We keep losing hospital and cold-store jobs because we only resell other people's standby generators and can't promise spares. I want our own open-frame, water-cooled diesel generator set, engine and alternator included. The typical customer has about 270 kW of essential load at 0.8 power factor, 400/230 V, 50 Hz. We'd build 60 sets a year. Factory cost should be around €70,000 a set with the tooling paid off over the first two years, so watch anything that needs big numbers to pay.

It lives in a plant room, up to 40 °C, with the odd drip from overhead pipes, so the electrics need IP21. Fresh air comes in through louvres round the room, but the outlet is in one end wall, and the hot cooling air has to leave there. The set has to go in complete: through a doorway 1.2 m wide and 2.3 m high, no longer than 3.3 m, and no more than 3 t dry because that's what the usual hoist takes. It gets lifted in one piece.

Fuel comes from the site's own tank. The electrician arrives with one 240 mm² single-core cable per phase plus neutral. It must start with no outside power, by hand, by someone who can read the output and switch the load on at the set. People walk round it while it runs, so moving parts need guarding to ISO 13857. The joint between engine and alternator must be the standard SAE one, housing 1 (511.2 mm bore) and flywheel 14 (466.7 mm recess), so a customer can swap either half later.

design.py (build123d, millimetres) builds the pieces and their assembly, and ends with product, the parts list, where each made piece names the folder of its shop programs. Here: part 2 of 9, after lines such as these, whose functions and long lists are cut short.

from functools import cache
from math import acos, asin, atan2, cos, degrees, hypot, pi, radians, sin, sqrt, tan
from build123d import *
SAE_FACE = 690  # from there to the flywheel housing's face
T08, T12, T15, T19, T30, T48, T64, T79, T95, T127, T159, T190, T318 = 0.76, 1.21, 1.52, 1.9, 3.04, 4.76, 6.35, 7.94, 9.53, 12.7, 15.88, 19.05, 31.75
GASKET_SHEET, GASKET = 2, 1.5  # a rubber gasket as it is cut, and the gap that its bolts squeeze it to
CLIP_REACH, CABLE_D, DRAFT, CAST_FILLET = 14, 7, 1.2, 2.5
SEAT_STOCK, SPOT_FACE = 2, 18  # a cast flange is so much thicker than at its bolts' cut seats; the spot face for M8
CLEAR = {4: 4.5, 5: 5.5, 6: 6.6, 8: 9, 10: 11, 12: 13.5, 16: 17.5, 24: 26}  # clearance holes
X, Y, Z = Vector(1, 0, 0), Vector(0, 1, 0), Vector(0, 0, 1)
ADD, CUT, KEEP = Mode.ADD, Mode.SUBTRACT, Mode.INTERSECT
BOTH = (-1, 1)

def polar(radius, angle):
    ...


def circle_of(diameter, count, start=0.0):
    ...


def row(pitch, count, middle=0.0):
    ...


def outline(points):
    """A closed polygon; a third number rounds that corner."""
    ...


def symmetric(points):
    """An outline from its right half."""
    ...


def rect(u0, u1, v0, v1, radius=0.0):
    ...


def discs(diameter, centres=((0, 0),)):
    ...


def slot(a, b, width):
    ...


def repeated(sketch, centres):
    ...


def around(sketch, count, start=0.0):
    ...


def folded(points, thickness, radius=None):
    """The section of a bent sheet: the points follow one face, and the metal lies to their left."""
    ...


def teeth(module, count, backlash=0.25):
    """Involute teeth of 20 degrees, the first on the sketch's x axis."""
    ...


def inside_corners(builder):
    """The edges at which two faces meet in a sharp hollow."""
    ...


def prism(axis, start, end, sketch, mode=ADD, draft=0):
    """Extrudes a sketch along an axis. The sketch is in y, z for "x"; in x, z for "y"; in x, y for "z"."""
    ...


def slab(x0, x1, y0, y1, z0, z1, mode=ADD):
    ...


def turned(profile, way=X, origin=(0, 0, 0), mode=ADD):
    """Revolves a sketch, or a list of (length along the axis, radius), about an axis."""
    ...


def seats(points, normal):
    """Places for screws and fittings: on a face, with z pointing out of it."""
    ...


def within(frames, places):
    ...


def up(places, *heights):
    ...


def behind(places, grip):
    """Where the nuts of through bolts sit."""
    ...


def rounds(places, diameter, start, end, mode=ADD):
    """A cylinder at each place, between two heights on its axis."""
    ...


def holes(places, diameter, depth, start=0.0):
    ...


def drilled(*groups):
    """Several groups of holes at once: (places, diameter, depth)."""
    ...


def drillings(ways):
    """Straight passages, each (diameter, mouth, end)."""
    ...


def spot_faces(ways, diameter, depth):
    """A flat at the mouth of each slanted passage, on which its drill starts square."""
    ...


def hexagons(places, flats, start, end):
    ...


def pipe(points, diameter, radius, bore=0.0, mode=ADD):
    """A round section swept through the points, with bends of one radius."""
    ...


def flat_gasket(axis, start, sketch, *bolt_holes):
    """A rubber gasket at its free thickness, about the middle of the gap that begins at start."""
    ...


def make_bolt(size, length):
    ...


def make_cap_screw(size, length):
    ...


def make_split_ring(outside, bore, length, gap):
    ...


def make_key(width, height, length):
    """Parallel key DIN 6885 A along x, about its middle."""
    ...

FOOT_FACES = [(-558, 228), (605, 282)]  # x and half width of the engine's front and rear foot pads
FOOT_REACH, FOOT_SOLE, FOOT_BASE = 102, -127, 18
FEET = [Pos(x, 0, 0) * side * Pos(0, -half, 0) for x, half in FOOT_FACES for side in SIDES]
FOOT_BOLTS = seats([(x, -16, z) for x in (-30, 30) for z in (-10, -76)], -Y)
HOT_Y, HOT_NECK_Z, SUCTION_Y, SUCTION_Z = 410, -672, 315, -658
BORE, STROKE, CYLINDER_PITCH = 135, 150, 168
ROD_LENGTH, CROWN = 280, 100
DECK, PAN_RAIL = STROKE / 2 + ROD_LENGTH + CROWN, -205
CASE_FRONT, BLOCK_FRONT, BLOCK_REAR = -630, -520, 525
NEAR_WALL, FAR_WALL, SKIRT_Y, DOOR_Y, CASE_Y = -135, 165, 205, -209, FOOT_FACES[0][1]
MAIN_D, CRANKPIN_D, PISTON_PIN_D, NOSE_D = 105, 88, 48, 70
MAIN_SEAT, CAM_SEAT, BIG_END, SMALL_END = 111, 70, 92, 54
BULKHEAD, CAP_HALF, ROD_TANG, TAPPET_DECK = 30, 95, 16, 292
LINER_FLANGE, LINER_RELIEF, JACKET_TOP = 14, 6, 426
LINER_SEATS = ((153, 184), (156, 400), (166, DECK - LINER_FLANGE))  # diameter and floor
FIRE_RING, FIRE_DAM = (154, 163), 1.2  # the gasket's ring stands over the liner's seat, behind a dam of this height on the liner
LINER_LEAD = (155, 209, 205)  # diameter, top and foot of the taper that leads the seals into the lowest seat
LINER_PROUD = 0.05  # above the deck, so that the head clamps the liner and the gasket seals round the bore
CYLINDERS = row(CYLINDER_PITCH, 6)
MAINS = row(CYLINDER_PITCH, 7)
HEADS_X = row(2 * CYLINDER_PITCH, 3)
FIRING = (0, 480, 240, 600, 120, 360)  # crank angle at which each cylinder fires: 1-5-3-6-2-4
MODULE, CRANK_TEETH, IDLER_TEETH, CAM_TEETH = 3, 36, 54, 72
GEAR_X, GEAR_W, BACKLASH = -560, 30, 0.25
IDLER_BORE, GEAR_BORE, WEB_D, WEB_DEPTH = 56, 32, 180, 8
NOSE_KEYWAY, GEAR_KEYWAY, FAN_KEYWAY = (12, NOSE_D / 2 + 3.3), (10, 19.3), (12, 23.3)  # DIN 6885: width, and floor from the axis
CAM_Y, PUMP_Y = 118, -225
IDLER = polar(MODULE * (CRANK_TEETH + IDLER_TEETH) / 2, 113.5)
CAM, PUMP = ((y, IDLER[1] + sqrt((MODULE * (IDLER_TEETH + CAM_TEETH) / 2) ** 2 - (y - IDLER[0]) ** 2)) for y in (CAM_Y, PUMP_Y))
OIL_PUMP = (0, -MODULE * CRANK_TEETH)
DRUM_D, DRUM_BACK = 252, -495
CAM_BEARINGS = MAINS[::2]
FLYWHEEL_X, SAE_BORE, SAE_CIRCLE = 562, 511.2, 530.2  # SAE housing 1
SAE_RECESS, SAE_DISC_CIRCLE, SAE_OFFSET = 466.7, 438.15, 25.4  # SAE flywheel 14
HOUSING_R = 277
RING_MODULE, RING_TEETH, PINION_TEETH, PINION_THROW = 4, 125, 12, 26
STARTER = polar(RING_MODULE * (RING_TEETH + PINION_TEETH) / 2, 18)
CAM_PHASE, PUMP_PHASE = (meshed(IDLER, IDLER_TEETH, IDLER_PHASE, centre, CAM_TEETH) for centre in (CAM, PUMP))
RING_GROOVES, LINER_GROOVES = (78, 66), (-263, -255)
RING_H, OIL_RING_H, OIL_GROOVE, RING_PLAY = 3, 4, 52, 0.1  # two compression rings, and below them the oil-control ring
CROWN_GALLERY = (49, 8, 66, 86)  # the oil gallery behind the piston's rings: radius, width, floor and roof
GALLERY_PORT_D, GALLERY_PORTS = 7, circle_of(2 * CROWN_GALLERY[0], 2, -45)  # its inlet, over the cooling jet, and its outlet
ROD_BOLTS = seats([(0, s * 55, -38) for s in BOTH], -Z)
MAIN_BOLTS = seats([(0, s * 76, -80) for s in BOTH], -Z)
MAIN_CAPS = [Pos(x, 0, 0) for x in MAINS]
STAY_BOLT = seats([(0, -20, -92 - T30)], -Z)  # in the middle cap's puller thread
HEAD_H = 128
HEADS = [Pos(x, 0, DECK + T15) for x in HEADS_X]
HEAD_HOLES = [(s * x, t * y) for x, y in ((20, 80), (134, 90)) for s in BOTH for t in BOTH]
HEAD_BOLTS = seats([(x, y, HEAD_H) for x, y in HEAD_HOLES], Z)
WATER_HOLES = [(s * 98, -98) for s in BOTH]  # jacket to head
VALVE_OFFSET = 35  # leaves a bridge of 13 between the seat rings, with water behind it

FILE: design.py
INLETS, EXHAUSTS = ([s * (CYLINDER_PITCH / 2 + t * VALVE_OFFSET) for s in BOTH] for t in BOTH)  # in a head
VALVES_X = sorted(h + x for h in HEADS_X for x in INLETS + EXHAUSTS)

DOORS = seats([(x, DOOR_Y, -52) for x in HEADS_X], -Y)
DOOR_HOLES = [*((s * x, t * z) for x, z in ((48, 100), (142, 89)) for s in BOTH for t in BOTH), (-152, 0), (152, 0)]
DOOR_BOLTS = seats([(x, y, GASKET + 7) for x, y in DOOR_HOLES], Z)
FILLER_PATH = [(8, 0, 24), (8, 0, 100), (20, 158, 128)]
FILLER_D, FILLER_BORE, FILLER_BEND = 62, 46, 45
FILLER_MOUTH = Location(Plane(FILLER_PATH[2], z_dir=Vector(FILLER_PATH[2]) - Vector(FILLER_PATH[1])))
BRIDGE_X, BRIDGE_HALF, BRIDGE_H = 490, 160, 25  # a bar across the crankshaft's way in carries the sump's joint round the rear end
SUMP_GAP = 1  # to the flywheel housing
BRIDGE_BOLTS = seats([(BLOCK_REAR + 16, y, PAN_RAIL + BRIDGE_H / 2) for y in row(176, 2)], X)
RAIL_HOLES = [(x, s * 217) for s in BOTH for x in row(84, 14, -52)]
SUMP_HOLES = RAIL_HOLES + [(BLOCK_REAR - 13, y) for y in row(88, 4)]
SUMP_BOLTS = seats([(x, y, PAN_RAIL - GASKET - 10) for x, y in SUMP_HOLES], -Z)
SUMP_DRAIN, SUMP_SENSOR, DIPSTICK = seats([(185, -183, -371), (298, -183, -346), (335, -183, -340)], -Y)
CASE_HOLES = [*((s * 217, z) for s in BOTH for z in (-190, -120, -40, 50)), *((y, 323) for y in (-140, -54, 32)),
              *((PUMP[0] + y, PUMP[1] + z) for y, z in (polar(120, a) for a in (95, 145, 195, 245))),
              *((CAM[0] + y, CAM[1] + z) for y, z in (polar(120, a) for a in (-15, 35, 85)))]
CASE_BOLTS = seats([(CASE_FRONT - GASKET - 10, y, z) for y, z in CASE_HOLES], -X)
OIL_PUMP_PLACE = Pos(CASE_FRONT - GASKET, *OIL_PUMP)
OIL_PUMP_SPIGOT = (40, 4)  # diameter and length; it sets the centres of the gears
OIL_PUMP_BOLTS = seats([(CASE_FRONT - GASKET - 10, s * 42, OIL_PUMP[1] + t * 26) for s in BOTH for t in BOTH], -X)
HOUSING_BOLTS = seats([(BLOCK_REAR + 16, y, z) for y, z in ((-178, -140), (178, -140), (-175, -30), (175, -30), (-160, 90), (160, 90), (-80, 195), (45, 195))], X)
SAE_HOLES = circle_of(SAE_CIRCLE, 12, 15)
DISC_HOLES = circle_of(SAE_DISC_CIRCLE, 8, 22.5)
FLYWHEEL_BOLTS = seats([(FLYWHEEL_X + 26, y, z) for y, z in circle_of(110, 8)], X)
THRUST_BOLTS = seats([(BLOCK_FRONT - T95, CAM[0], CAM[1] + s * 50) for s in BOTH], -X)
IDLER_BOLT = seats([(GEAR_X - 8, *IDLER)], -X)
PUMP_FLANGE, PUMP_LUG_D, PUMP_LUG_R, PUMP_LUGS = 20, 23, 66, (30, 150, 270)
PUMP_SWING = 2  # degrees to each side in the lugs' slots, which set the start of injection
PUMP_BOLTS = seats([Vector(DRUM_BACK + PUMP_FLANGE, *PUMP) + (0, *polar(PUMP_LUG_R, a)) for a in PUMP_LUGS], X)
FAN_BRACKET_BOLTS = seats([(BLOCK_FRONT - 16, s * 72, z) for s in BOTH for z in (355, 425)], -X)
CHARGER_BRACKET_BOLTS = seats([(BLOCK_FRONT - T95, 132, z) for z in (360, 425)], -X)
PAD_Y = NEAR_WALL - 12  # machined pads on the pump side
PUMP_FOOT = Pos(-266, -235, 137)  # under the injection pump's rear end
PUMP_STAY_BOLTS = seats([(-197, DOOR_Y - T64, z) for z in (78, 112)], -Y) + behind([PUMP_FOOT], T64)
FILTER_BOLTS = seats([(x, PAD_Y - 12, 392) for x in (-28, 158)], -Y)
MONITOR_BRACKET_BOLTS = seats([(x, PAD_Y - T48, 292) for x in (445, 500)], -Y)
LIFTING_BOLTS = seats([(x, NEAR_WALL - T159, z) for x, z in ((-502, 444), (-502, 417), (-454, 444))], -Y)
CLIP_BOLTS = seats([(x, -SKIRT_Y - 10, 86) for x in (-10, 190)], -Y)
WATER_PUMP = Pos(-560, SUCTION_Y, 110)
WATER_PUMP_BOLTS = seats([(s * 42, CASE_Y + 12 - WATER_PUMP.position.Y, z) for s in BOTH for z in (-46, -72)], Y)
FAR_PAD, FILTER_PAD = FAR_WALL + 4, SKIRT_Y + 4
GALLERY, TAPPET_GALLERY, PUMP_GALLERY = (-112, 152), (138, 258), (184, 70)
OIL_COOLER, OIL_FILTER = Pos(MAINS[2], FAR_PAD, 330), Pos(0, FILTER_PAD, GALLERY[1])
OIL_COOLER_BOLTS, OIL_FILTER_BOLTS = seats([(0, 14, s * 52) for s in BOTH], Y), seats([(s * 78, 14, 0) for s in BOTH], Y)
COOLANT_BORE, COOLER_SEAL, FILTER_SEAL, SEAL_GROOVE = 40, 46, 22, 2.3  # 4.2 m/s at 320 l/min; bores of the flanges' O-rings, and their grooves' depth
OIL_UNIT_BOLTS = within([OIL_COOLER], OIL_COOLER_BOLTS) + within([OIL_FILTER], OIL_FILTER_BOLTS)
FLANGE_SEAL = seats([(0, SEAL_GROOVE / 2, 0)], Y)
OIL_OUTLET, OIL_RETURN = seats([(-300, FILTER_PAD, PUMP_GALLERY[1])], Y)[0], Pos(126, 188, 172)  # to the cooler and from the turbocharger
GALLERY_MOUTH, TAPPET_GALLERY_MOUTH, OIL_INLET = seats([(BLOCK_FRONT, *spot) for spot in (GALLERY, TAPPET_GALLERY, PUMP_GALLERY)], -X)
PUMP_OIL_PORT = Pos(-290, *GALLERY) * Rot(30, 0, 0) * Pos(0, 0, 66)  # from the main gallery to the injection pump
PUMP_OIL_WAY = 6, 62  # diameter and depth
JET_SEAT, JET_EYE, JET_PEG = 126, 12, Pos(13, 0, 0)  # the piston cooling jets, on pads under the main gallery
JETS = [Pos(x + GALLERY_PORTS[0][0], GALLERY[0], JET_SEAT) for x in CYLINDERS]
JET_BOLTS, JET_PEGS = behind(JETS, JET_EYE), behind(within(JETS, [JET_PEG]), 0)
# Oil: strainer, pump, pump gallery, cooler, filter, cross drilling, main gallery, cooling jets and main bearings. From their grooves it goes
# through the crankshaft and rods to the piston pins, and up to the cam bushes, tappets, pushrods and rockers.
BLOCK_GALLERIES = [
    (15, OIL_INLET.position, (OIL_OUTLET.position.X + 10, *PUMP_GALLERY)), (16, OIL_FILTER.position, (0, *GALLERY)),
    (17.5, GALLERY_MOUTH.position, (MAINS[-1] + 8, *GALLERY)), (10.2, TAPPET_GALLERY_MOUTH.position, (VALVES_X[-1] + 14, *TAPPET_GALLERY))]
BLOCK_FEEDS = [  # to main bearings, cam bushes, idler and tappet gallery
    *((8, (x, 0, 0), (x, *GALLERY)) for x in MAINS), *((6, (x, 0, 0), (x, *CAM)) for x in CAM_BEARINGS),
    (4, (BLOCK_FRONT, IDLER[0] - 9, IDLER[1] - 7), Vector(MAINS[0], 0, 0) + Vector(0, *GALLERY) * 0.7),
    (4, (BLOCK_FRONT + 1, *CAM), (MAINS[0] + 10, *TAPPET_GALLERY))]
IDLER_FEED_SPOT = 6, 12  # the spot face in the idler's seat: diameter and depth
BLOCK_PLUGS = seats([(BLOCK_REAR, -12, 340)], X) + seats([(MAINS[4], FAR_PAD, 330)], Y)  # of the jacket's core
HEAD_DOWELS = [(s * 152, 128) for s in BOTH]
HOUSING_DOWELS = seats([(BLOCK_REAR, s * 172, 30) for s in BOTH], X)
COVER_DOWELS = seats([(CASE_FRONT, s * 217, -155) for s in BOTH], -X)
FLYWHEEL_DOWEL = seats([(FLYWHEEL_X, *polar(55, 22.5))], X)
JACK_SEAT = Pos(-592, 28, 332)  # under the fan bracket's jack screw
LOOM_MOUNTS = seats([(x, FAR_WALL, 212) for x in MAINS[1:-1]], Y) + within(seats([(-492, FAR_WALL, z) for z in (320, 440)], Y), [Rot(0, 0, -90)])
FUSE_BOX = seats([(430, FAR_WALL + 10, 340)], Y)[0]
FUSE_BOX_SCREWS = [Pos(s * 32, 0, 4) for s in BOTH]
EYE_BOLTS = [Pos(612, s * 236, 168) for s in BOTH]
TIMING_WINDOW = Pos(610, 0, 0) * Rot(33, 0, 0) * Pos(0, 0, HOUSING_R + 3)
TIMING_WINDOW_BOLTS = seats([(0, s * 46, T30) for s in BOTH], Z)
PICKUP = Pos(FLYWHEEL_X + 12, 0, 0) * Rot(-8, 0, 0) * Pos(0, 0, HOUSING_R + 6)
HOUSING_MOUNTS = [Pos(x, 0, HOUSING_R + 3) * Rot(0, 0, 90) for x in (552, 580)]


@cache
def gear_case(inside=False):
    """The outline of the gear chamber, with the drum round the pump gear; the inside is open below."""
    y, wall = (SKIRT_Y, 25) if inside else (CASE_Y, 0)
    return rect(-y, y, PAN_RAIL - inside, 200) + slot(PUMP, CAM, DRUM_D - wall)


def crankcase_section(wall=0):
    y, floor = SKIRT_Y - wall, PAN_RAIL - bool(wall)
    if wall:
        return outline([(-y, floor), (y, floor), (y, 106, 80), (156, 172, 40), (156, 240, 12), (82.5, 240, 6), (82.5, 185), (-122, 185, 10), (-y, 106, 80)])
    return outline([(-y, floor), (y, floor), (y, 110, 90), (FAR_WALL, 175, 50), (FAR_WALL, DECK), (NEAR_WALL, DECK), (NEAR_WALL, 185, 60), (-y, 110, 90)])


def tangs(seat, side, mode, places=(0,)):
    """The tang that locates a bearing shell at its joint, or the notch for it."""
    prism("z", 0, side * 5, discs(5 if mode == ADD else 5.1, [(x, side * (seat / 2 + 1)) for x in places]), mode)


@cache
def block_casting():
    """The block before it is drilled."""
    cylinders, heads = [(x, 0) for x in CYLINDERS], [(x, 0) for x in HEADS_X]
    head_bosses = discs(32, [(h + x, y) for h in HEADS_X for x, y in HEAD_HOLES]) + repeated(slot((-20, -82), (20, -82), 38), heads)
    side_view = lambda place: (place.position.X, place.position.Z)
    with BuildPart() as block:
        prism("x", BLOCK_FRONT, BLOCK_REAR, crankcase_section())
        prism("x", CASE_FRONT, -503, gear_case())
        prism("x", -503, DRUM_BACK, discs(DRUM_D - 16, [PUMP]))
        slab(CASE_FRONT, BLOCK_REAR, -CASE_Y, CASE_Y, PAN_RAIL, PAN_RAIL + 12)
        prism("z", PAN_RAIL, PAN_RAIL + 24, repeated(rect(-13, 13, -14, 14, 8), [(x, y * 214 / 217) for x, y in RAIL_HOLES]))
        # pump side: door frames, ribs and pads
        doors = [side_view(door) for door in DOORS]
        prism("y", DOOR_Y, -200, repeated(rect(-165, 165, -113, 113, 40), doors))
        prism("y", NEAR_WALL - 6, NEAR_WALL, repeated(rect(-6, 6, 178, 428, 3), [(x, 0) for x in (-168, -15, 322)]))
        prism("y", NEAR_WALL - 4, NEAR_WALL, rect(-487, -400, 362, 402, 12))
        prism("y", PAD_Y, NEAR_WALL, rect(-46, 176, 370, 414, 12) + rect(296, 358, 322, 430, 8) + rect(425, 520, 272, 312, 8) + discs(26, [(236, 396)]))
        fillet(inside_corners(block).filter_by(lambda edge: edge.center().Z > 170 and edge.center().X > DRUM_BACK), CAST_FILLET)
        rounds(CLIP_BOLTS, 18, -16, -2)
        # far side: ribs, and pads for the oil cooler, filter and unions
        prism("y", FAR_WALL, FAR_WALL + 3, repeated(rect(-6, 6, 236, 440), heads))
        prism("y", SKIRT_Y, SKIRT_Y + 8, repeated(rect(-6, 6, PAN_RAIL + 12, 30), [(x, 0) for x in MAINS[1:-1]]))
        prism("y", FAR_WALL, FAR_PAD, Pos(side_view(OIL_COOLER)) * rect(-34, 34, -72, 72, 16) + discs(54, [side_view(BLOCK_PLUGS[1])]))
        prism("y", 160, FILTER_PAD, Pos(side_view(OIL_FILTER)) * slot((-78, 0), (78, 0), 38) + discs(42, [side_view(OIL_OUTLET)]))
        prism("z", 100, OIL_RETURN.position.Z, Pos(OIL_RETURN.position.X, OIL_RETURN.position.Y) * slot((0, -24), (0, 0), 36))
        rounds([JACK_SEAT], 28, -10, 0)
        rounds(within([FUSE_BOX], FUSE_BOX_SCREWS), 18, -14, -4)
        # crank bays, gear chamber, and the way in for crankshaft and caps
        bay = (CYLINDER_PITCH - BULKHEAD) / 2
        add([Pos(x, 0, 0) * prism("x", -bay, bay, crankcase_section(9), Mode.PRIVATE) for x in CYLINDERS], mode=CUT)
        prism("x", CASE_FRONT, BLOCK_FRONT, gear_case(True), CUT)
        prism("x", BLOCK_FRONT, BLOCK_REAR, symmetric([(CAP_HALF, 0), (CAP_HALF, -25), (158, -70, 20), (158, PAN_RAIL)]), CUT)
        prism("x", MAINS[0] + 20, MAINS[-1] - 20, symmetric([(CAP_HALF, -25), (184, -50, 20), (184, PAN_RAIL)]), CUT)
        for s in BOTH:
            prism("x", s * 20, s * (MAINS[-1] - 20), rect(-48, 48, 95, 165, 25), CUT)
        prism("y", -200, -188, repeated(rect(-163, 163, -111, 111, 38), doors))
        prism("y", DOOR_Y, -188, repeated(rect(-134, 134, -80, 80, 24), doors) - repeated(rect(-15, 15, -80, 80), doors), CUT)
        prism("x", BLOCK_FRONT + 1, BLOCK_REAR - 1, slot(GALLERY, (-126, 166), 34))
        prism("z", JET_SEAT, GALLERY[1], repeated(rect(-10, 20, -10, 10, 6), [tuple(jet.position)[:2] for jet in JETS]))
        prism("x", BLOCK_FRONT + 1, OIL_OUTLET.position.X + 20, Pos(PUMP_GALLERY) * (discs(32) + rect(0, 14, -16, 16)))
        prism("y", DOOR_Y, -181, rect(-214, -179, 56, 126, 8))  # pad for the injection pump's stay
        rounds([PUMP_OIL_PORT], 22, -50, 0)
        # water jacket, liner seats, and tappet chambers with their drains
        jacket = outline([(-510, -35, 20), (-450, -126, 20), (450, -126, 20), (510, -35, 20), (510, 91, 85), (-510, 91, 85)]) - head_bosses
        prism("z", 208, 252, jacket & rect(-520, 520, -130, 56), CUT)
        prism("z", 252, JACKET_TOP, jacket, CUT)
        prism("z", TAPPET_DECK, 438, repeated(rect(-142, 142, 100, 156, 12), heads) - head_bosses, CUT)
        prism("z", TAPPET_DECK, DECK, discs(38, [(x, CAM_Y) for x in VALVES_X]), CUT)
        prism("z", CAM[1], TAPPET_DECK + 10, discs(24, [(x, 114) for x in HEADS_X]), CUT)
        for diameter, floor in LINER_SEATS:
            prism("z", floor, DECK, discs(diameter, cylinders), CUT)
        prism("x", BLOCK_FRONT, BLOCK_REAR, discs(MAIN_SEAT), CUT)
        prism("x", BLOCK_FRONT, BLOCK_REAR, discs(CAM_SEAT, [CAM]), CUT)
        prism("x", BLOCK_FRONT, DRUM_BACK, discs(CAM_SEAT, [PUMP]), CUT)
    return block.part


TAPPET_BORES = [Pos(x, CAM_Y, TAPPET_DECK) for x in VALVES_X]
DECK_WATER, DECK_DOWELS = ([Pos(h + x, y, DECK) for h in HEADS_X for x, y in spots] for spots in (WATER_HOLES, HEAD_DOWELS))
PAD_RECESSES = seats([(322, PAD_Y, 346), (236, PAD_Y, 396)], -Y)
BLOCK_HOLES = [  # places, diameter, and depth from the place
    (DECK_WATER, 20, DECK - JACKET_TOP + 5), (seats([OIL_COOLER.position], Y), COOLANT_BORE, 112), (BLOCK_PLUGS[1:], 30, 112), (BLOCK_PLUGS[:1], 30, 24),
    (PAD_RECESSES[:1], 30, 5), (PAD_RECESSES[1:], 14, 5), ([OIL_OUTLET], 14, FILTER_PAD - PUMP_GALLERY[0]), ([OIL_RETURN], 14, 90), (LOOM_MOUNTS, 6.5, 8),
    (JET_PEGS, 4.1, 7)]
BLOCK_FITS = [(TAPPET_BORES, 36, 62), (BLOCK_PLUGS, 36, 11), (seats([(BLOCK_FRONT, *IDLER)], -X), 50, 5),
              (DECK_DOWELS, 12, 14), (HOUSING_DOWELS, 12, 15), (COVER_DOWELS, 6, 11)]
BLOCK_THREADS = [
    (within(HEADS, HEAD_BOLTS), 16, 168), (within(MAIN_CAPS, MAIN_BOLTS), 16, 128), (within(DOORS, DOOR_BOLTS), 6, 25), (SUMP_BOLTS[:len(RAIL_HOLES)], 8, 30), (CASE_BOLTS, 6, 30),
    (CLIP_BOLTS + within([FUSE_BOX], FUSE_BOX_SCREWS), 6, 15.5),
    (HOUSING_BOLTS + FAN_BRACKET_BOLTS + OIL_UNIT_BOLTS, 12, 41), (within(FEET[:2], FOOT_BOLTS), 12, 35.5), (IDLER_BOLT, 16, 80), (PUMP_BOLTS, 10, 40),
    (THRUST_BOLTS + FILTER_BOLTS + PUMP_STAY_BOLTS[:2] + within([WATER_PUMP], WATER_PUMP_BOLTS), 8, 29), (CHARGER_BRACKET_BOLTS, 10, 30), (LIFTING_BOLTS, 10, 40), (MONITOR_BRACKET_BOLTS, 8, 20),
    (JET_BOLTS, 10, 36), ([GALLERY_MOUTH], 20, 20), ([TAPPET_GALLERY_MOUTH], 12, 18), ([OIL_INLET, OIL_OUTLET, OIL_RETURN], 22, 17)]


def make_cylinder_block():
    wide, top, foot = LINER_LEAD
    with BuildPart() as block:
        add(block_casting())
        slab(BRIDGE_X - 10, BLOCK_REAR, -BRIDGE_HALF, BRIDGE_HALF, PAN_RAIL, PAN_RAIL + BRIDGE_H + 2, CUT)
        for x in MAINS:  # drilled notches for the shells' tangs
            turned([(0, 0), (0, 2.55), (5, 2.55), (6.53, 0)], Z, (x, MAIN_SEAT / 2 + 1, 0), CUT)
        for x in CYLINDERS:
            turned([(foot, 0), (foot, LINER_SEATS[0][0] / 2), (top, wide / 2), (DECK, wide / 2), (DECK, 0)], Z, (x, 0, 0), CUT)
        drillings(BLOCK_GALLERIES)
        drillings(BLOCK_FEEDS)
        drillings(spot_faces(BLOCK_FEEDS[-2:-1], *IDLER_FEED_SPOT))
        drilled(([PUMP_OIL_PORT], 10, 15), ([PUMP_OIL_PORT], *PUMP_OIL_WAY))
        for groups in (BLOCK_HOLES, BLOCK_FITS, BLOCK_THREADS):
            drilled(*groups)
    return block.part


def make_cylinder_liner():
    """A rounded relief under the flange keeps the notch out of its corner."""
    r, dam, seat = BORE / 2, FIRE_RING[0] / 2 - 0.5, -LINER_FLANGE
    grooves = [p for z in LINER_GROOVES for p in ((z - 2, 76.47), (z - 2, 74.1), (z + 2, 74.1), (z + 2, 76.47))]
    relief = [(seat - LINER_RELIEF, 77.97), (seat - LINER_RELIEF + 2, 76.4), (seat, 76.4, 1.5)]
    with BuildPart() as liner:
        turned([(FIRE_DAM, r), (-267, r), (-270, r + 1.5), (-270, 75.5), (-268, 76.47), *grooves, (-240, 76.47), (-235, 75), (-40, 75), (-35, 77.97),
                *relief, (seat, 82.8), (LINER_PROUD, 82.8), (LINER_PROUD, dam), (FIRE_DAM, dam)], Z)
    return liner.part


def make_o_ring(bore):
    with BuildPart() as seal:
        Torus(bore / 2 + 1.5, 1.5)
    return seal.part


def journal(start, end, diameter):
    """The profile of a journal, with 0.08 of play and a fillet into the web at each end."""
    r = diameter / 2 - 0.04
    return [(start, r + CRANK_FILLET + 1), (start, r, CRANK_FILLET), (end, r, CRANK_FILLET), (end, r + CRANK_FILLET + 1)]


THROWS = [Pos(x, 0, 0) * Rot(-fire, 0, 0) for x, fire in zip(CYLINDERS, FIRING)]
MAIN_HALF, PIN_HALF, CRANK_FILLET = 20, 29, 5
CRANK_NOSE = [(-720, NOSE_D / 2 - 2), (-718, NOSE_D / 2 - 0.01), (GEAR_X + GEAR_W, NOSE_D / 2 - 0.01), (GEAR_X + GEAR_W, MAIN_D / 2 - 0.04),
              *journal(0, MAINS[0] + MAIN_HALF, MAIN_D)[2:]]
CRANK_TAIL = [*journal(MAINS[-1] - MAIN_HALF, BLOCK_REAR + 2, MAIN_D), (BLOCK_REAR + 2, 74.99), (FLYWHEEL_X - 1, 74.99), (FLYWHEEL_X, 74)]
CRANK_DRILLINGS = [(8, (throw * Pos(-2 * s, 0, (STROKE + CRANKPIN_D) / 2 + 4)).position, (throw * Pos(s * (CYLINDER_PITCH / 2 + 2), 0, -MAIN_D / 2 - 4)).position)
                   for throw, s in zip(THROWS, sorted(BOTH * 3))]  # each pin is fed from the main bearing on its outer side
CRANK_SPOTS = spot_faces(CRANK_DRILLINGS, 10, 8)  # on the pins
CROSS_DRILLINGS = [(8, *((throw * Pos(s * CYLINDER_PITCH / 2, 0, z)).position for z in (MAIN_D / 2 + 4, -MAIN_D / 2 - 4)))
                   for throw, s in zip(THROWS, sorted(BOTH * 3))]  # one end always faces the upper shell's groove
CRANK_KEYS = [(Pos(GEAR_X + GEAR_W - 27, 0, NOSE_D / 2 - 1), (12, 8, 50)), (Pos(-680, 0, NOSE_D / 2 - 1), (12, 8, 50))]
PULLEY_WELL, NOSE_WASHER_T = -725, 20  # the face in the crank pulley that the nose bolt clamps, and the washer on it
NOSE_BOLT = seats([(PULLEY_WELL - NOSE_WASHER_T, 0, 0)], -X)


def closed(profile):
    """A journal's profile down to its axis; an end with a fillet runs on into its web."""
    (start, first), (end, last) = profile[0], profile[-1]
    points = [(start - 1, first)] * (len(profile[1]) > 2) + profile + [(end + 1, last)] * (len(profile[-2]) > 2)
    return [(points[0][0], 0), *points, (points[-1][0], 0)]


def crankshaft_casting():
    cheek = discs(112, [(0, STROKE / 2)]) + (outline([(-56, 75), (-66, 0), (-100, -60), (-100, -130), (100, -130), (100, -60), (66, 0), (56, 75)]) & discs(236))
    with BuildPart() as throw:
        for s in BOTH:
            prism("x", s * PIN_HALF, s * (CYLINDER_PITCH / 2 - MAIN_HALF), cheek)
        turned(closed(journal(-PIN_HALF, PIN_HALF, CRANKPIN_D)), origin=(0, 0, STROKE / 2))
    with BuildPart() as crank:
        add([place * throw.part for place in THROWS])
        for profile in (CRANK_NOSE, *(journal(x - MAIN_HALF, x + MAIN_HALF, MAIN_D) for x in MAINS[1:-1]), CRANK_TAIL):
            turned(closed(profile))
    return crank.part


def make_crankshaft():
    with BuildPart() as crank:
        add(crankshaft_casting())
        add([place * make_key(*size) for place, size in CRANK_KEYS], mode=CUT)
        drillings(CRANK_DRILLINGS)
        drillings(CRANK_SPOTS)
        drillings(CROSS_DRILLINGS)
        drilled((FLYWHEEL_BOLTS, 16, 56), (NOSE_BOLT, 24, 80), (FLYWHEEL_DOWEL, 12, 15))
    return crank.part


def make_main_cap():
    with BuildPart() as cap:
        prism("x", -BULKHEAD / 2, BULKHEAD / 2, symmetric([(CAP_HALF, 0), (CAP_HALF, -80, 4), (58, -80, 12), (36, -92, 20)]) - discs(MAIN_SEAT))
        drilled((MAIN_BOLTS, CLEAR[16], 80), (STAY_BOLT, 8, 22))
        tangs(MAIN_SEAT, -1, CUT)
    return cap.part


@cache
def make_shell(bore, outside, width, flange=0.0, tang=0.0, feeds=(GALLERY, CAM)):
    """Half of a plain bearing, above z = 0. One that is fed has a groove, and oil holes that point at the feeds."""
    with BuildPart() as shell:
        prism("x", -width / 2, width / 2, discs(outside) - discs(bore))
        for s in BOTH if flange else ():
            prism("x", s * BULKHEAD / 2, s * width / 2, discs(flange) - discs(bore))
            turned([(s * (MAIN_HALF - CRANK_FILLET), bore / 2), (s * MAIN_HALF, bore / 2 + CRANK_FILLET), (s * MAIN_HALF, bore / 2)], mode=CUT)
        slab(-width, width, -outside, outside, -outside, 0, CUT)
        if feeds:
            prism("x", -2.5, 2.5, discs(bore + 2), CUT)
            drillings([(7, (0, 0, 0), (0, *feed)) for feed in feeds])
        tangs(outside, 1, ADD, [tang])
    return shell.part


FORGING_DRAFT = 5
ROD_HALVES = (28.85, 23, 15, 6)  # half widths of big end, small end, shank and web
ROD_RELIEF = (98, 1.5)  # diameter and depth, which clear the crankpin's fillets
ROD_BOLT_FIT, ROD_BOLT_SHANK, ROD_BOLT_L = 13, 45, 70  # the bolts' ground shanks pass the joint in reamed holes and locate the cap
ROD_DRILLINGS = [(5, (0, 0, 0), (0, 0, ROD_LENGTH))]  # to the pin


def forged(sketch, half):
    """With the dies' draft to both sides of x = 0."""
    for s in BOTH:
        prism("x", 0, s * half, sketch, draft=FORGING_DRAFT)


def big_end(side, flank, stock):
    """One half of the big end as forged; side is 1 for the rod and -1 for the cap."""
    opening = discs(BIG_END - 10)
    forged((discs(116) & rect(-60, 60, *sorted((-3.8 * side, 60 * side)))) - opening, ROD_HALVES[0] + stock)
    forged(flank - opening, ROD_HALVES[2])


def big_end_seat(side):
    prism("x", -32, 32, discs(BIG_END) + rect(-70, 70, 0, -side * 8), CUT)
    for s in BOTH:
        prism("x", s * (ROD_HALVES[0] - ROD_RELIEF[1]), s * 32, discs(ROD_RELIEF[0]), CUT)
    tangs(BIG_END, side, CUT, [ROD_TANG])


def rod_forging(stock=0.0):
    eye = discs(72, [(0, ROD_LENGTH)])
    with BuildPart() as rod:
        big_end(1, symmetric([(65, -3.8, 3), (65, 37, 3), (48, 37, 10), (26, 75, 60), (20, ROD_LENGTH - 20)]), stock)
        forged(eye, ROD_HALVES[1] + stock)
        fillet(inside_corners(rod), CAST_FILLET)
        for s in BOTH:
            prism("x", s * ROD_HALVES[2], s * ROD_HALVES[3], symmetric([(18, 78, 10), (13, ROD_LENGTH - 48, 10)]), CUT, 2 * FORGING_DRAFT)
            fillet(rod.edges().filter_by(Plane.YZ).filter_by_position(Axis.X, s * ROD_HALVES[3] - 0.1, s * ROD_HALVES[3] + 0.1), 4)
    return rod.part


def make_connecting_rod():
    with BuildPart() as rod:
        add(rod_forging())
        big_end_seat(1)
        prism("x", -30, 30, discs(SMALL_END, [(0, ROD_LENGTH)]), CUT)
        holes(ROD_BOLTS, 12, 82)
        holes(ROD_BOLTS, ROD_BOLT_FIT, ROD_BOLT_SHANK + 3)
        drillings(ROD_DRILLINGS)
    return rod.part


def rod_cap_forging(stock=0.0):
    with BuildPart() as cap:
        big_end(-1, symmetric([(26, -64, 20), (44, -40.5, 6), (65, -40.5, 3), (65, 3.8, 3)]), stock)
        fillet(inside_corners(cap), CAST_FILLET)
    return cap.part


def make_rod_cap():
    with BuildPart() as cap:
        add(rod_cap_forging())
        big_end_seat(-1)
        holes(ROD_BOLTS, ROD_BOLT_FIT, 38)
        rounds(ROD_BOLTS, 20, 0, 10, CUT)
    return cap.part


def make_rod_bolt():
    with BuildPart() as bolt:
        add(make_cap_screw(12, ROD_BOLT_L))
        turned([(0, 0), (0, ROD_BOLT_FIT / 2 - 0.005), (1 - ROD_BOLT_SHANK, ROD_BOLT_FIT / 2 - 0.005), (-ROD_BOLT_SHANK, 6), (-ROD_BOLT_SHANK, 0)], Z)
    return bolt.part


PISTON_DRAINS = [(3.5, *((*polar(r, s * a), OIL_GROOVE + OIL_RING_H / 2) for r in (BORE / 2, 45))) for s in BOTH for a in row(14, 3, 90)]  # behind the oil ring
BOWL_D, BOWL_DEPTH, PISTON_ROOF = 80, 23, 60  # compression 17 to 1 with the gasket and the valve recesses
SKIRT_PLAY, LAND_PLAY = 0.26, 0.8  # cold, on the diameter; the crown grows more than the skirt
GROOVE_R, CARRIER_R, CARRIER_SPAN = 61.5, 58, (74.5, 84.5)  # the grooves' floor, and the iron carrier of the top ring
PISTON_WINDOW = (49, -26, 46)  # its floor along the pin, its foot and its head


def piston_inside():
    """The room in the skirt and for the rod, as the die's core leaves it."""
    with BuildPart() as room:
        prism("z", -34, PISTON_ROOF, rect(-25.5, 25.5, -51, 51, 12), draft=DRAFT)
        fillet(room.edges().group_by(Axis.Z)[-1], 6)
        turned([(-70, 0), (-70, 60.5), (-34, 59.5, 6), (-34, 0)], Z)
    return room.part


def piston_windows():
    """The recesses round the pin's bosses, which the die's two slides leave."""
    depth, foot, head = PISTON_WINDOW
    with BuildPart() as windows:
        for s in BOTH:
            prism("x", s * 74, s * depth, rect(-60, 60, foot, head) - slot((0, 0), (0, -60), PISTON_PIN_D + 18), draft=DRAFT)
    return windows.part


def crown_gallery():
    """Formed by a salt core, which is washed out; the two die pins that carry it leave the inlet and the outlet."""
    r, width, floor, roof = CROWN_GALLERY
    with BuildPart() as gallery:
        turned(slot((floor + width / 2, r), (roof - width / 2, r), width), Z)
        prism("z", -34, floor + width / 2, discs(GALLERY_PORT_D, GALLERY_PORTS))
    return gallery.part


def ring_groove(z, high, below):
    return [(z, below), (z, GROOVE_R), (z + high + RING_PLAY, GROOVE_R), (z + high + RING_PLAY, (BORE - LAND_PLAY) / 2)]


def make_ring_carrier():
    land, (low, high) = (BORE - LAND_PLAY) / 2, CARRIER_SPAN
    with BuildPart() as carrier:
        turned([(low, CARRIER_R), (low, land), *ring_groove(RING_GROOVES[0], RING_H, land), (high, land), (high, CARRIER_R)], Z)
    return carrier.part


def piston_blank():
    r, land, (low, high) = (BORE - SKIRT_PLAY) / 2, (BORE - LAND_PLAY) / 2, CARRIER_SPAN
    with BuildPart() as piston:
        turned([(-60, 0), (-60, r - 1), (-58, r), *ring_groove(OIL_GROOVE, OIL_RING_H, r), *ring_groove(RING_GROOVES[1], RING_H, land),
                (low, land), (low, CARRIER_R), (high, CARRIER_R), (high, land),
                (CROWN, land), (CROWN, BOWL_D / 2), (CROWN - BOWL_DEPTH, BOWL_D / 2, 14), (CROWN - BOWL_DEPTH, 0)], Z)
        add(piston_inside(), mode=CUT)
    return piston.part


def make_piston():
    with BuildPart() as piston:
        add(piston_blank())
        add(crown_gallery(), mode=CUT)
        add(piston_windows(), mode=CUT)
        prism("x", -70, 70, discs(PISTON_PIN_D), CUT)
        for s in BOTH:
            prism("x", s * 55.1, s * 57.1, discs(50.5), CUT)
        drillings(PISTON_DRAINS)
    return piston.part


def make_cooling_jet():
    """A banjo eye, aimed by its peg; the tube passes between the crank's web and the piston's skirt, and points up the gallery's inlet."""
    reach, z = GALLERY_PORTS[0][1] - GALLERY[0], -JET_EYE / 2
    way = [(0, 0, z), (0, 27, z), (0, reach, 12), (0, reach, 36)]
    with BuildPart() as jet:
        prism("z", -JET_EYE, 0, discs(18) + rect(0, 17, -4, 4, 2))
        rounds([JET_PEG], 4, 0, 4)
        pipe(way, 6, 10)
        add(behind([Pos()], JET_EYE)[0] * make_bolt(10, 25))
        pipe(way, 2, 10, mode=CUT)
        prism("z", z - 3, 25, discs(5), CUT)
    return jet.part


def make_oil_ring():
    """Two bevelled lands scrape the liner, and the oil goes through the slots between them to the piston's drains."""
    r, middle = BORE / 2, OIL_RING_H / 2
    with BuildPart() as ring:
        add(make_split_ring(BORE - 0.1, 124, OIL_RING_H, 0.6))
        turned([(0.5, r), (1.2, r - 1.6), (OIL_RING_H - 1.2, r - 1.6), (OIL_RING_H - 0.5, r)], Z, mode=CUT)
        prism("z", middle - 0.6, middle + 0.6, around(rect(55, r, -14, 14), 8, 22.5), CUT)
    return ring.part


def make_piston_pin():
    r = PISTON_PIN_D / 2 - 0.02
    with BuildPart() as pin:
        turned([(-55, 13), (-55, r - 1), (-54, r), (54, r), (55, r - 1), (55, 13)])
    return pin.part


def gear_blank(count, bore, web=0):
    prism("x", 0, GEAR_W, teeth(MODULE, count, BACKLASH) - discs(bore))
    for x in (0, GEAR_W - WEB_DEPTH) if web else ():
        prism("x", x, x + WEB_DEPTH, discs(web) - discs(64), CUT)


def keyway(start, end, width, top, angle=0.0):
    prism("x", start, end, Rot(0, 0, angle) * rect(-width / 2, width / 2, 0, top), CUT)


def make_crank_gear():
    with BuildPart() as gear:
        gear_blank(CRANK_TEETH, NOSE_D)
        keyway(0, GEAR_W, *NOSE_KEYWAY)
    return gear.part

def make_idler_gear():
    with BuildPart() as gear:
        gear_blank(IDLER_TEETH, IDLER_BORE)
    return gear.part


def make_half_speed_gear():  # on the camshaft and on the injection pump
    with BuildPart() as gear:
        gear_blank(CAM_TEETH, GEAR_BORE, WEB_D)
        keyway(0, GEAR_W, *GEAR_KEYWAY, -CAM_PHASE)
    return gear.part


STUB_DRILLING = (5, (GEAR_W / 2, 0, 25), (GEAR_W / 2, 0, 0))


def make_idler_stub():  # oil comes in behind it and along the bolt
    with BuildPart() as stub:
        turned([(-8, 8.75), (-8, 33), (-7, 34), (-0.2, 34), (-0.2, 24.97), (44, 24.97), (45, 24), (45, 21), (43, 21), (43, 10.5), (8, 10.5), (7, 8.75)])
        drillings([STUB_DRILLING])
    return stub.part


def make_gear_case_gasket():
    return flat_gasket("x", -GASKET, gear_case() - gear_case(True) - discs(CLEAR[6], CASE_HOLES + [tuple(p.position)[1:] for p in COVER_DOWELS]))


ON_COVER = [Pos(GASKET - CASE_FRONT, 0, 0)]
ACCESS_PLUG, ACCESS_D = seats([(CASE_FRONT - GASKET - 16, *PUMP)], -X), 56  # the pump gear's nut is undone through it
TENSION_RAIL_H, TENSION_RAILS, TENSION_CENTRE = 22, (-36, 36), (162, 190)  # the fan belts' tension pulley slides on two rails
TENSIONER = Pos(CASE_FRONT - GASKET - TENSION_RAIL_H, *TENSION_CENTRE)
TENSION_BOLTS = within([TENSIONER], seats([(-T127, 0, z) for z in TENSION_RAILS], -X))


def timing_cover_casting():
    with BuildPart() as cover:
        prism("x", -10, 0, gear_case())
        prism("x", -16, -10, discs(136) + discs(190, [PUMP]))
        prism("x", -TENSION_RAIL_H, -10, Pos(TENSION_CENTRE) * repeated(slot((-34, 0), (34, 0), 22), [(0, z) for z in TENSION_RAILS]))
        fillet(inside_corners(cover), CAST_FILLET)
        prism("x", -16, -3, discs(110), CUT)
        prism("x", -3, 0, discs(96), CUT)
        prism("x", -6, 0, discs(170, [PUMP]), CUT)
    return cover.part


def make_timing_cover():
    with BuildPart() as cover:
        add(timing_cover_casting())
        prism("x", -OIL_PUMP_SPIGOT[1], 0, discs(OIL_PUMP_SPIGOT[0], [OIL_PUMP]), CUT)
        drilled((within(ON_COVER, CASE_BOLTS), CLEAR[6], 10), (within(ON_COVER, OIL_PUMP_BOLTS), CLEAR[8], 10), (up(within(ON_COVER, COVER_DOWELS), 12), 6, 12),
                (within(ON_COVER, ACCESS_PLUG), ACCESS_D, 10), (within(ON_COVER, TENSION_BOLTS), 10, 30))
    return cover.part


def make_access_plug():  # DIN 908
    with BuildPart() as plug:
        turned([(-20, 0), (-20, ACCESS_D / 2), (0, ACCESS_D / 2), (0, 32), (5, 32), (5, 0)], Z)
        prism("z", -9, 5, outline(circle_of(32 / cos(pi / 6), 6)), CUT)
    return plug.part


PICKUP_TUBE, OIL_TUBE = (28, 1.5, 56), (18, 1.5, 40)  # diameter, wall and bend radius
OIL_PUMP_INLET = seats([(54, 0, -84)], X)  # the end of the pickup in the pump's elbow


def make_oil_pump():
    x, _, z = OIL_PUMP_INLET[0].position
    with BuildPart() as pump:
        prism("x", 0, 64, rect(-55, 55, -42, 42, 16))
        prism("x", 0.5 - OIL_PUMP_SPIGOT[1], 0, discs(OIL_PUMP_SPIGOT[0] - 0.03))
        prism("x", 20, 64, discs(20.1), CUT)
        prism("x", 23, x + 4, rect(-18, 18, z - 18, -34, 6))
        hexagons(OIL_PUMP_INLET, 41, 4, 22)  # cutting-ring unions ISO 8434-1, L28 and L18
        hexagons(seats([(32, 55, -20)], Y), 32, -8, 16)
        rounds(OIL_PUMP_INLET, PICKUP_TUBE[0], 0, 22, CUT)
        holes(OIL_PUMP_INLET, 25, 27)
        prism("z", z, -14, discs(24, [(40, 0)]), CUT)
        prism("y", 0, 55, discs(15, [(32, -20)]), CUT)
        prism("y", 41, 71, discs(OIL_TUBE[0], [(32, -20)]), CUT)
        holes(within([OIL_PUMP_PLACE.inverse()], OIL_PUMP_BOLTS), 8, 30)
    return pump.part


def make_oil_pump_gear():
    with BuildPart() as gear:
        prism("x", 0, GEAR_W - 6, teeth(MODULE, CRANK_TEETH))
        prism("x", CASE_FRONT - GASKET + 20.2 - GEAR_X, 0, discs(20))
    return gear.part


PUMP_PORT_X = OIL_PUMP_PLACE.position.X + 32
PICKUP_START = (OIL_PUMP_PLACE * OIL_PUMP_INLET[0]).position
OIL_PICKUP = [tuple(PICKUP_START), (150, 0, PICKUP_START.Z), (150, 0, -345)]
DELIVERY_PIPE = [(PUMP_PORT_X, 41, OIL_PUMP[1] - 20), (PUMP_PORT_X, PUMP_GALLERY[0], OIL_PUMP[1] - 20), (PUMP_PORT_X, *PUMP_GALLERY), (BLOCK_FRONT - 14, *PUMP_GALLERY)]


def make_tube(way, diameter, wall, radius):
    with BuildPart() as tube:
        pipe(way, diameter, radius, diameter - 2 * wall)
    return tube.part


def make_pickup_stay():
    side, top = PICKUP_TUBE[0] / 2 + T30, STAY_BOLT[0].position.Z + T30
    with BuildPart() as stay:
        prism("x", -12, 12, folded([(side, PICKUP_START.Z - 10), (side, top), (-32, top)], T30))
        holes(STAY_BOLT, CLEAR[8], T30)
    return stay.part


def make_oil_strainer():
    r = PICKUP_TUBE[0] / 2
    with BuildPart() as strainer:
        turned([(15, r), (15, r + 3), (2, r + 3), (-6, 55), (-20, 55), (-20, 0), (-19, 0), (-19, 54), (-7, 54), (0, r)], Z)
        prism("z", -20, -19, discs(14, circle_of(70, 10) + circle_of(30, 4)), CUT)
    return strainer.part


def sump_flange(short=SUMP_GAP):
    """Its rear end lies under the bridge, and keeps clear of the flywheel housing as it grows."""
    return rect(CASE_FRONT - 12, BLOCK_REAR - short, -CASE_Y, CASE_Y, 6)


def make_sump_bridge():
    """Set flush with the pan rail, and bolted to the flywheel housing on flange sealant."""
    with BuildPart() as bridge:
        slab(BRIDGE_X, BLOCK_REAR, 0.1 - BRIDGE_HALF, BRIDGE_HALF - 0.1, PAN_RAIL, PAN_RAIL + BRIDGE_H)
        drilled((SUMP_BOLTS[len(RAIL_HOLES):], 8, 30), (BRIDGE_BOLTS, 8, 35))
    return bridge.part


def make_sump_gasket():
    return flat_gasket("z", -GASKET, sump_flange(0) - rect(-618, BRIDGE_X, -192, 192, 32) - discs(CLEAR[8], SUMP_HOLES))


def sump_casting():
    top = PAN_RAIL - GASKET
    with BuildPart() as sump:
        prism("z", -236, top, rect(-626, BRIDGE_X + 8, -200, 200, 40))
        fillet(sump.edges().group_by(Axis.Z)[0], 16)
        prism("z", -398, -236, rect(-65, 440, -175, 175, 45))
        fillet(sump.edges().group_by(Axis.Z)[0], 18)
        prism("z", -280, -236, rect(-72, 447, -182, 182, 50))
        prism("z", top - 10 - SEAT_STOCK, top, sump_flange())
        prism("z", -375, -275, repeated(rect(-5, 5, -181, 181, 3), [(x, 0) for x in (45, 262, 385)]))
        prism("z", -375, -275, repeated(rect(-71, 446, -5, 5, 3), [(0, y) for y in row(80, 4)]))
        rounds([SUMP_DRAIN, SUMP_SENSOR, DIPSTICK], 44, -24, 0)
        fillet(inside_corners(sump), CAST_FILLET)
        prism("z", -228, top, rect(-618, BRIDGE_X, -192, 192, 32), CUT)
        prism("z", -390, -228, rect(-57, 432, -167, 167, 37), CUT)
        fillet([e for z in (-390, -228) for e in sump.faces().filter_by(Plane.XY).filter_by_position(Axis.Z, z - 0.1, z + 0.1)[0].outer_wire().edges()], 9)
    return sump.part


def make_sump():
    with BuildPart() as sump:
        add(sump_casting())
        rounds(SUMP_BOLTS, SPOT_FACE, 0, SEAT_STOCK, CUT)
        drilled((SUMP_BOLTS, CLEAR[8], 10), ([SUMP_DRAIN], 20, 30), ([SUMP_SENSOR, DIPSTICK], 12, 30))
    return sump.part


def make_dipstick():
    """With its guide tube; z points out of the sump's side, y up."""
    with BuildPart() as stick:
        pipe([(0, 0, -14), (0, 0, 62), (14, 240, 74)], 12, 30)
        hexagons([Pos()], 22, 0, 14)
        with Locations(Pos(15, 256, 75)):
            Torus(15, 4)
    return stick.part


def make_door_gasket():
    return flat_gasket("z", 0, rect(-163, 163, -111, 111, 38) - rect(-134, 134, -80, 80, 24) - discs(CLEAR[6], DOOR_HOLES))


def door_room():
    """The hollow of an inspection cover, which a core forms."""
    with BuildPart() as room:
        prism("z", 0, 18, rect(-134, 134, -80, 80, 26), draft=12)
        fillet(room.edges().group_by(Axis.Z)[-1], 4)
    return room.part


@cache
def door_casting():
    with BuildPart() as cover:
        prism("z", 9, 25, rect(-141, 141, -87, 87, 32), draft=12)
        fillet(cover.edges().group_by(Axis.Z)[-1], 8)
        prism("z", 0, 9, rect(-163, 163, -111, 111, 38), draft=3)
        fillet(cover.faces().filter_by(Plane.XY).sort_by(Axis.Z)[1].inner_wires()[0].edges(), 3)
        add(door_room(), mode=CUT)
        arms = symmetric([(1, 26), (114, 67, 4), (119, 58, 4), (46, 0), (119, -58, 4), (114, -67, 4), (1, -26)])
        prism("z", 24, 28.5, arms + discs(102))  # raised cross and centre
        chamfer(cover.edges().group_by(Axis.Z)[-1], 3)
    return cover.part


def door_holes():
    places = up(DOOR_BOLTS, -GASKET)
    rounds(places, 14, 0, 5, CUT)
    holes(places, CLEAR[6], 7)


def make_inspection_cover():
    with BuildPart() as cover:
        add(door_casting())
        door_holes()
    return cover.part


def filler_cover_casting():
    with BuildPart() as cover:
        add(door_casting())
        pipe(FILLER_PATH, FILLER_D, FILLER_BEND)
        fillet(inside_corners(cover).filter_by_position(Axis.Z, 28, 29), CAST_FILLET)
        pipe([(*FILLER_PATH[0][:2], 10), *FILLER_PATH[1:]], FILLER_BORE, FILLER_BEND, mode=CUT)
        rounds(up(DOOR_BOLTS, -GASKET), 14, 0, 5, CUT)
    return cover.part


def make_filler_cover():
    with BuildPart() as cover:
        add(filler_cover_casting())
        door_holes()
        holes([FILLER_MOUTH], 52, 22)
    return cover.part


def make_filler_cap():
    with BuildPart() as cap:
        turned([(-12, 0), (-12, 26), (0, 26), (0, 38), (-12, 38), (-12, 42), (9, 42, 4), (9, 30), (7, 28), (7, 14), (11, 12), (11, 0)], Z)
    return cap.part


def flywheel_housing_casting():
    front, inner = BLOCK_REAR, 263
    with BuildPart() as housing:
        turned([(front, 0), (front, HOUSING_R, 22), (SAE_FACE, HOUSING_R), (SAE_FACE, 0)])
        x, half = FOOT_FACES[1]
        prism("y", -half, half, rect(x - 57, x + 57, FOOT_SOLE, 20, 8))
        add(TIMING_WINDOW * prism("z", -25, 0, rect(-50, 50, -58, 58, 14), Mode.PRIVATE))
        rounds([PICKUP], 34, -20, 0)
        rounds(HOUSING_MOUNTS, 18, -10, 0)
        fillet(inside_corners(housing), CAST_FILLET)
        rounds(EYE_BOLTS, 46, -80, 0)
        prism("x", front, front + 22, rect(-174, 174, PAN_RAIL - 16, -120, 16))  # carries the joint face past the crankcase's lower corners
        prism("x", front, front + 22, slot((STARTER[0], STARTER[1] - 72), (STARTER[0], STARTER[1] + 72), 44) + rect(200, STARTER[0], 40, 170))
        prism("x", front, 604, discs(92, [STARTER]))
        turned([(front, 0), (front, 80), (front + 3, 80), (front + 3, 90), (front + 16, 90), (front + 16, inner, 8), (SAE_FACE - 34, inner),
                (SAE_FACE - 27, SAE_BORE / 2), (SAE_FACE, SAE_BORE / 2), (SAE_FACE, 0)], mode=CUT)
        prism("x", front, 594, discs(70, [STARTER]), CUT)
        add(TIMING_WINDOW * prism("z", -30, 0, rect(-34, 34, -32, 32, 10), Mode.PRIVATE), mode=CUT)
    return housing.part


SAE_THREADS = seats([(SAE_FACE, *spot) for spot in SAE_HOLES], X)


def make_flywheel_housing():
    with BuildPart() as housing:
        add(flywheel_housing_casting())
        rounds(EYE_BOLTS, 40, 0, 20, CUT)
        drilled((within([TIMING_WINDOW], TIMING_WINDOW_BOLTS), 6, 16), (HOUSING_BOLTS, CLEAR[12], 16), (BRIDGE_BOLTS, CLEAR[8], 16), (up(HOUSING_DOWELS, 16), 12, 16), (SAE_THREADS, 10, 24),
                (within(FEET[2:], FOOT_BOLTS), 12, 48), (EYE_BOLTS + [PICKUP], 16, 34), (within([STARTER_PLACE], STARTER_BOLTS), 12, 41), (HOUSING_MOUNTS, 6.5, 8))
    return housing.part


STARTER_PLACE = Pos(BLOCK_REAR, *STARTER)
STARTER_STUDS, STARTER_CONTROL = seats([(-180, 88, 52), (-280, 22, 0)], -X), Pos(-70, 74, 90)  # plus and minus; the solenoid's lead
STARTER_TAP = Pos(-180, 60, 68) * Rot(60, 0, 0)  # auxiliary plus terminal on the solenoid's cap, for the engine loom
STARTER_BOLTS = seats([(-14, 0, s * 72) for s in BOTH], -X)


def make_timing_window_plate():
    with BuildPart() as plate:
        prism("z", 0, T30, rect(-48, 48, -56, 56, 14))
        prism("z", 0, T30, repeated(slot((-24, 0), (24, 0), 6), [(0, y) for y in row(13, 5)]), CUT)
        holes(TIMING_WINDOW_BOLTS, CLEAR[6], 5)
    return plate.part


DISC_SEAT = SAE_FACE - SAE_OFFSET - FLYWHEEL_X
RING_SEAT, RING_W, RING_BACKLASH = 470, 24, 0.6  # the ring gear is shrunk on
RING_TIGHT = 0.45  # fitted at 200 C
FLYWHEEL_RIM = [(-5, RING_SEAT / 2 - 1), *((x, (RING_SEAT + RING_TIGHT) / 2) for x in (-4, 23)), (23, 245), (DISC_SEAT + 8, 245)]
FLYWHEEL_DISH = [(DISC_SEAT + 8, SAE_RECESS / 2), (DISC_SEAT, SAE_RECESS / 2), (DISC_SEAT, 192), (34, 186), (26, 178), (26, 25), (0, 25), (0, 75), (-5, 75)]
DISC_THREADS = seats([(DISC_SEAT, *spot) for spot in DISC_HOLES], X)
ON_FLYWHEEL = [Pos(-FLYWHEEL_X, 0, 0)]


def make_flywheel():
    with BuildPart() as wheel:
        turned(FLYWHEEL_RIM + FLYWHEEL_DISH)
        drilled((within(ON_FLYWHEEL, FLYWHEEL_BOLTS), CLEAR[16], 26), (up(within(ON_FLYWHEEL, FLYWHEEL_DOWEL), 26), 12, 26), (DISC_THREADS, 12, 26))
    return wheel.part


def make_ring_gear():
    with BuildPart() as gear:
        prism("x", 0, RING_W, teeth(RING_MODULE, RING_TEETH, RING_BACKLASH) - discs(RING_SEAT))
    return gear.part


def make_starter():
    with BuildPart() as starter:
        prism("x", -14, 0, slot((0, -72), (0, 72), 40) + discs(100))
        prism("x", 0, 6, discs(69.9))
        prism("x", -80, -14, slot((0, 0), (22, 0), 96))
        turned([(-80, 0), (-80, 56), (-280, 56, 12), (-280, 0)], origin=(0, 22, 0))
        turned([(-40, 0), (-40, 32, 5), (-180, 32, 5), (-180, 0)], origin=(0, 74, 58))  # solenoid
        rounds(STARTER_STUDS, 10, 0, 20)
        prism("x", -70, 6, discs(25.1), CUT)
        holes(STARTER_BOLTS, CLEAR[12], 14)
    return starter.part


def make_starter_pinion():
    with BuildPart() as pinion:
        prism("x", 8, 32, teeth(RING_MODULE, PINION_TEETH, 1.2))
        prism("x", -70, 8, discs(25))
    return pinion.part


# ---------------------------------------------------------------- heads and valve gear
CAM_BASE, CAM_NOSE, CAM_LIFT, CAM_HALF = 22, 10, 9, 58  # cams of arcs: the flanks begin this many degrees off the nose
CAM_RAMP, RAMP_ANGLE = 28, 20  # a ramp before each flank rises 0.36; it takes up the lash and seats the valve at 0.17 m/s
EXHAUST_PEAK, INLET_PEAK = 250, 470  # crank degrees after firing
NOSE_CENTRE = CAM_BASE + CAM_LIFT - CAM_NOSE
RAMP_WAY, FLANK_WAY = Vector(*polar(1, 90 - CAM_HALF - RAMP_ANGLE)), Vector(*polar(1, 90 - CAM_HALF))  # square to the cam where each begins
RAMP_CENTRE = RAMP_WAY * (CAM_BASE - CAM_RAMP)
FLANK_START = RAMP_CENTRE + FLANK_WAY * CAM_RAMP
CAM_FLANK = ((FLANK_START - Y * NOSE_CENTRE).length ** 2 - CAM_NOSE ** 2) / (2 * ((FLANK_START - Y * NOSE_CENTRE).dot(FLANK_WAY) - CAM_NOSE))
FLANK_CENTRE = FLANK_START - FLANK_WAY * CAM_FLANK
NOSE_WAY = (Y * NOSE_CENTRE - FLANK_CENTRE).normalized()
ROCKER_Y, ROCKER_Z, VALVE_LENGTH, SPRING_FITTED = 68, 205, 196, 54
ROCKER_ARM, BALL_DROP = CAM_Y - ROCKER_Y - 0.1, CAM_LIFT / 2  # the adjuster's ball is level with the shaft at half lift, so it strays only 0.1
TAPPET_SOCKET, PUSHROD_LENGTH, PUSHROD_BORE = 38, 389.5, 4
FOOT_R, SOCKET_R, BALL_R, CUP_R, CUP_DEPTH = 6.25, 6.35, 5, 5.2, 4  # the pushrod's foot in the tappet, and the adjuster in its cup
SPRING_D, SPRING_WIRE, SPRING_COILS, SPRING_FREE = 42, 5, 4.5, 65
SPRING_POCKET_D, SPRING_POCKET = SPRING_D + 1, 2  # in the head
SPRING_TOP = HEAD_H - SPRING_POCKET + SPRING_FITTED
INLET_D, EXHAUST_D = 56, 50
SEAT_RING_H, PORT_WALL, INLET_PORTS = 8, 6, row(104, 2)
NOZZLE_D, NOZZLE_HOLE, NOZZLE_TIP = 7, 7.4, -5  # the tip stands 2.6 out of the fire face, over the piston's bowl
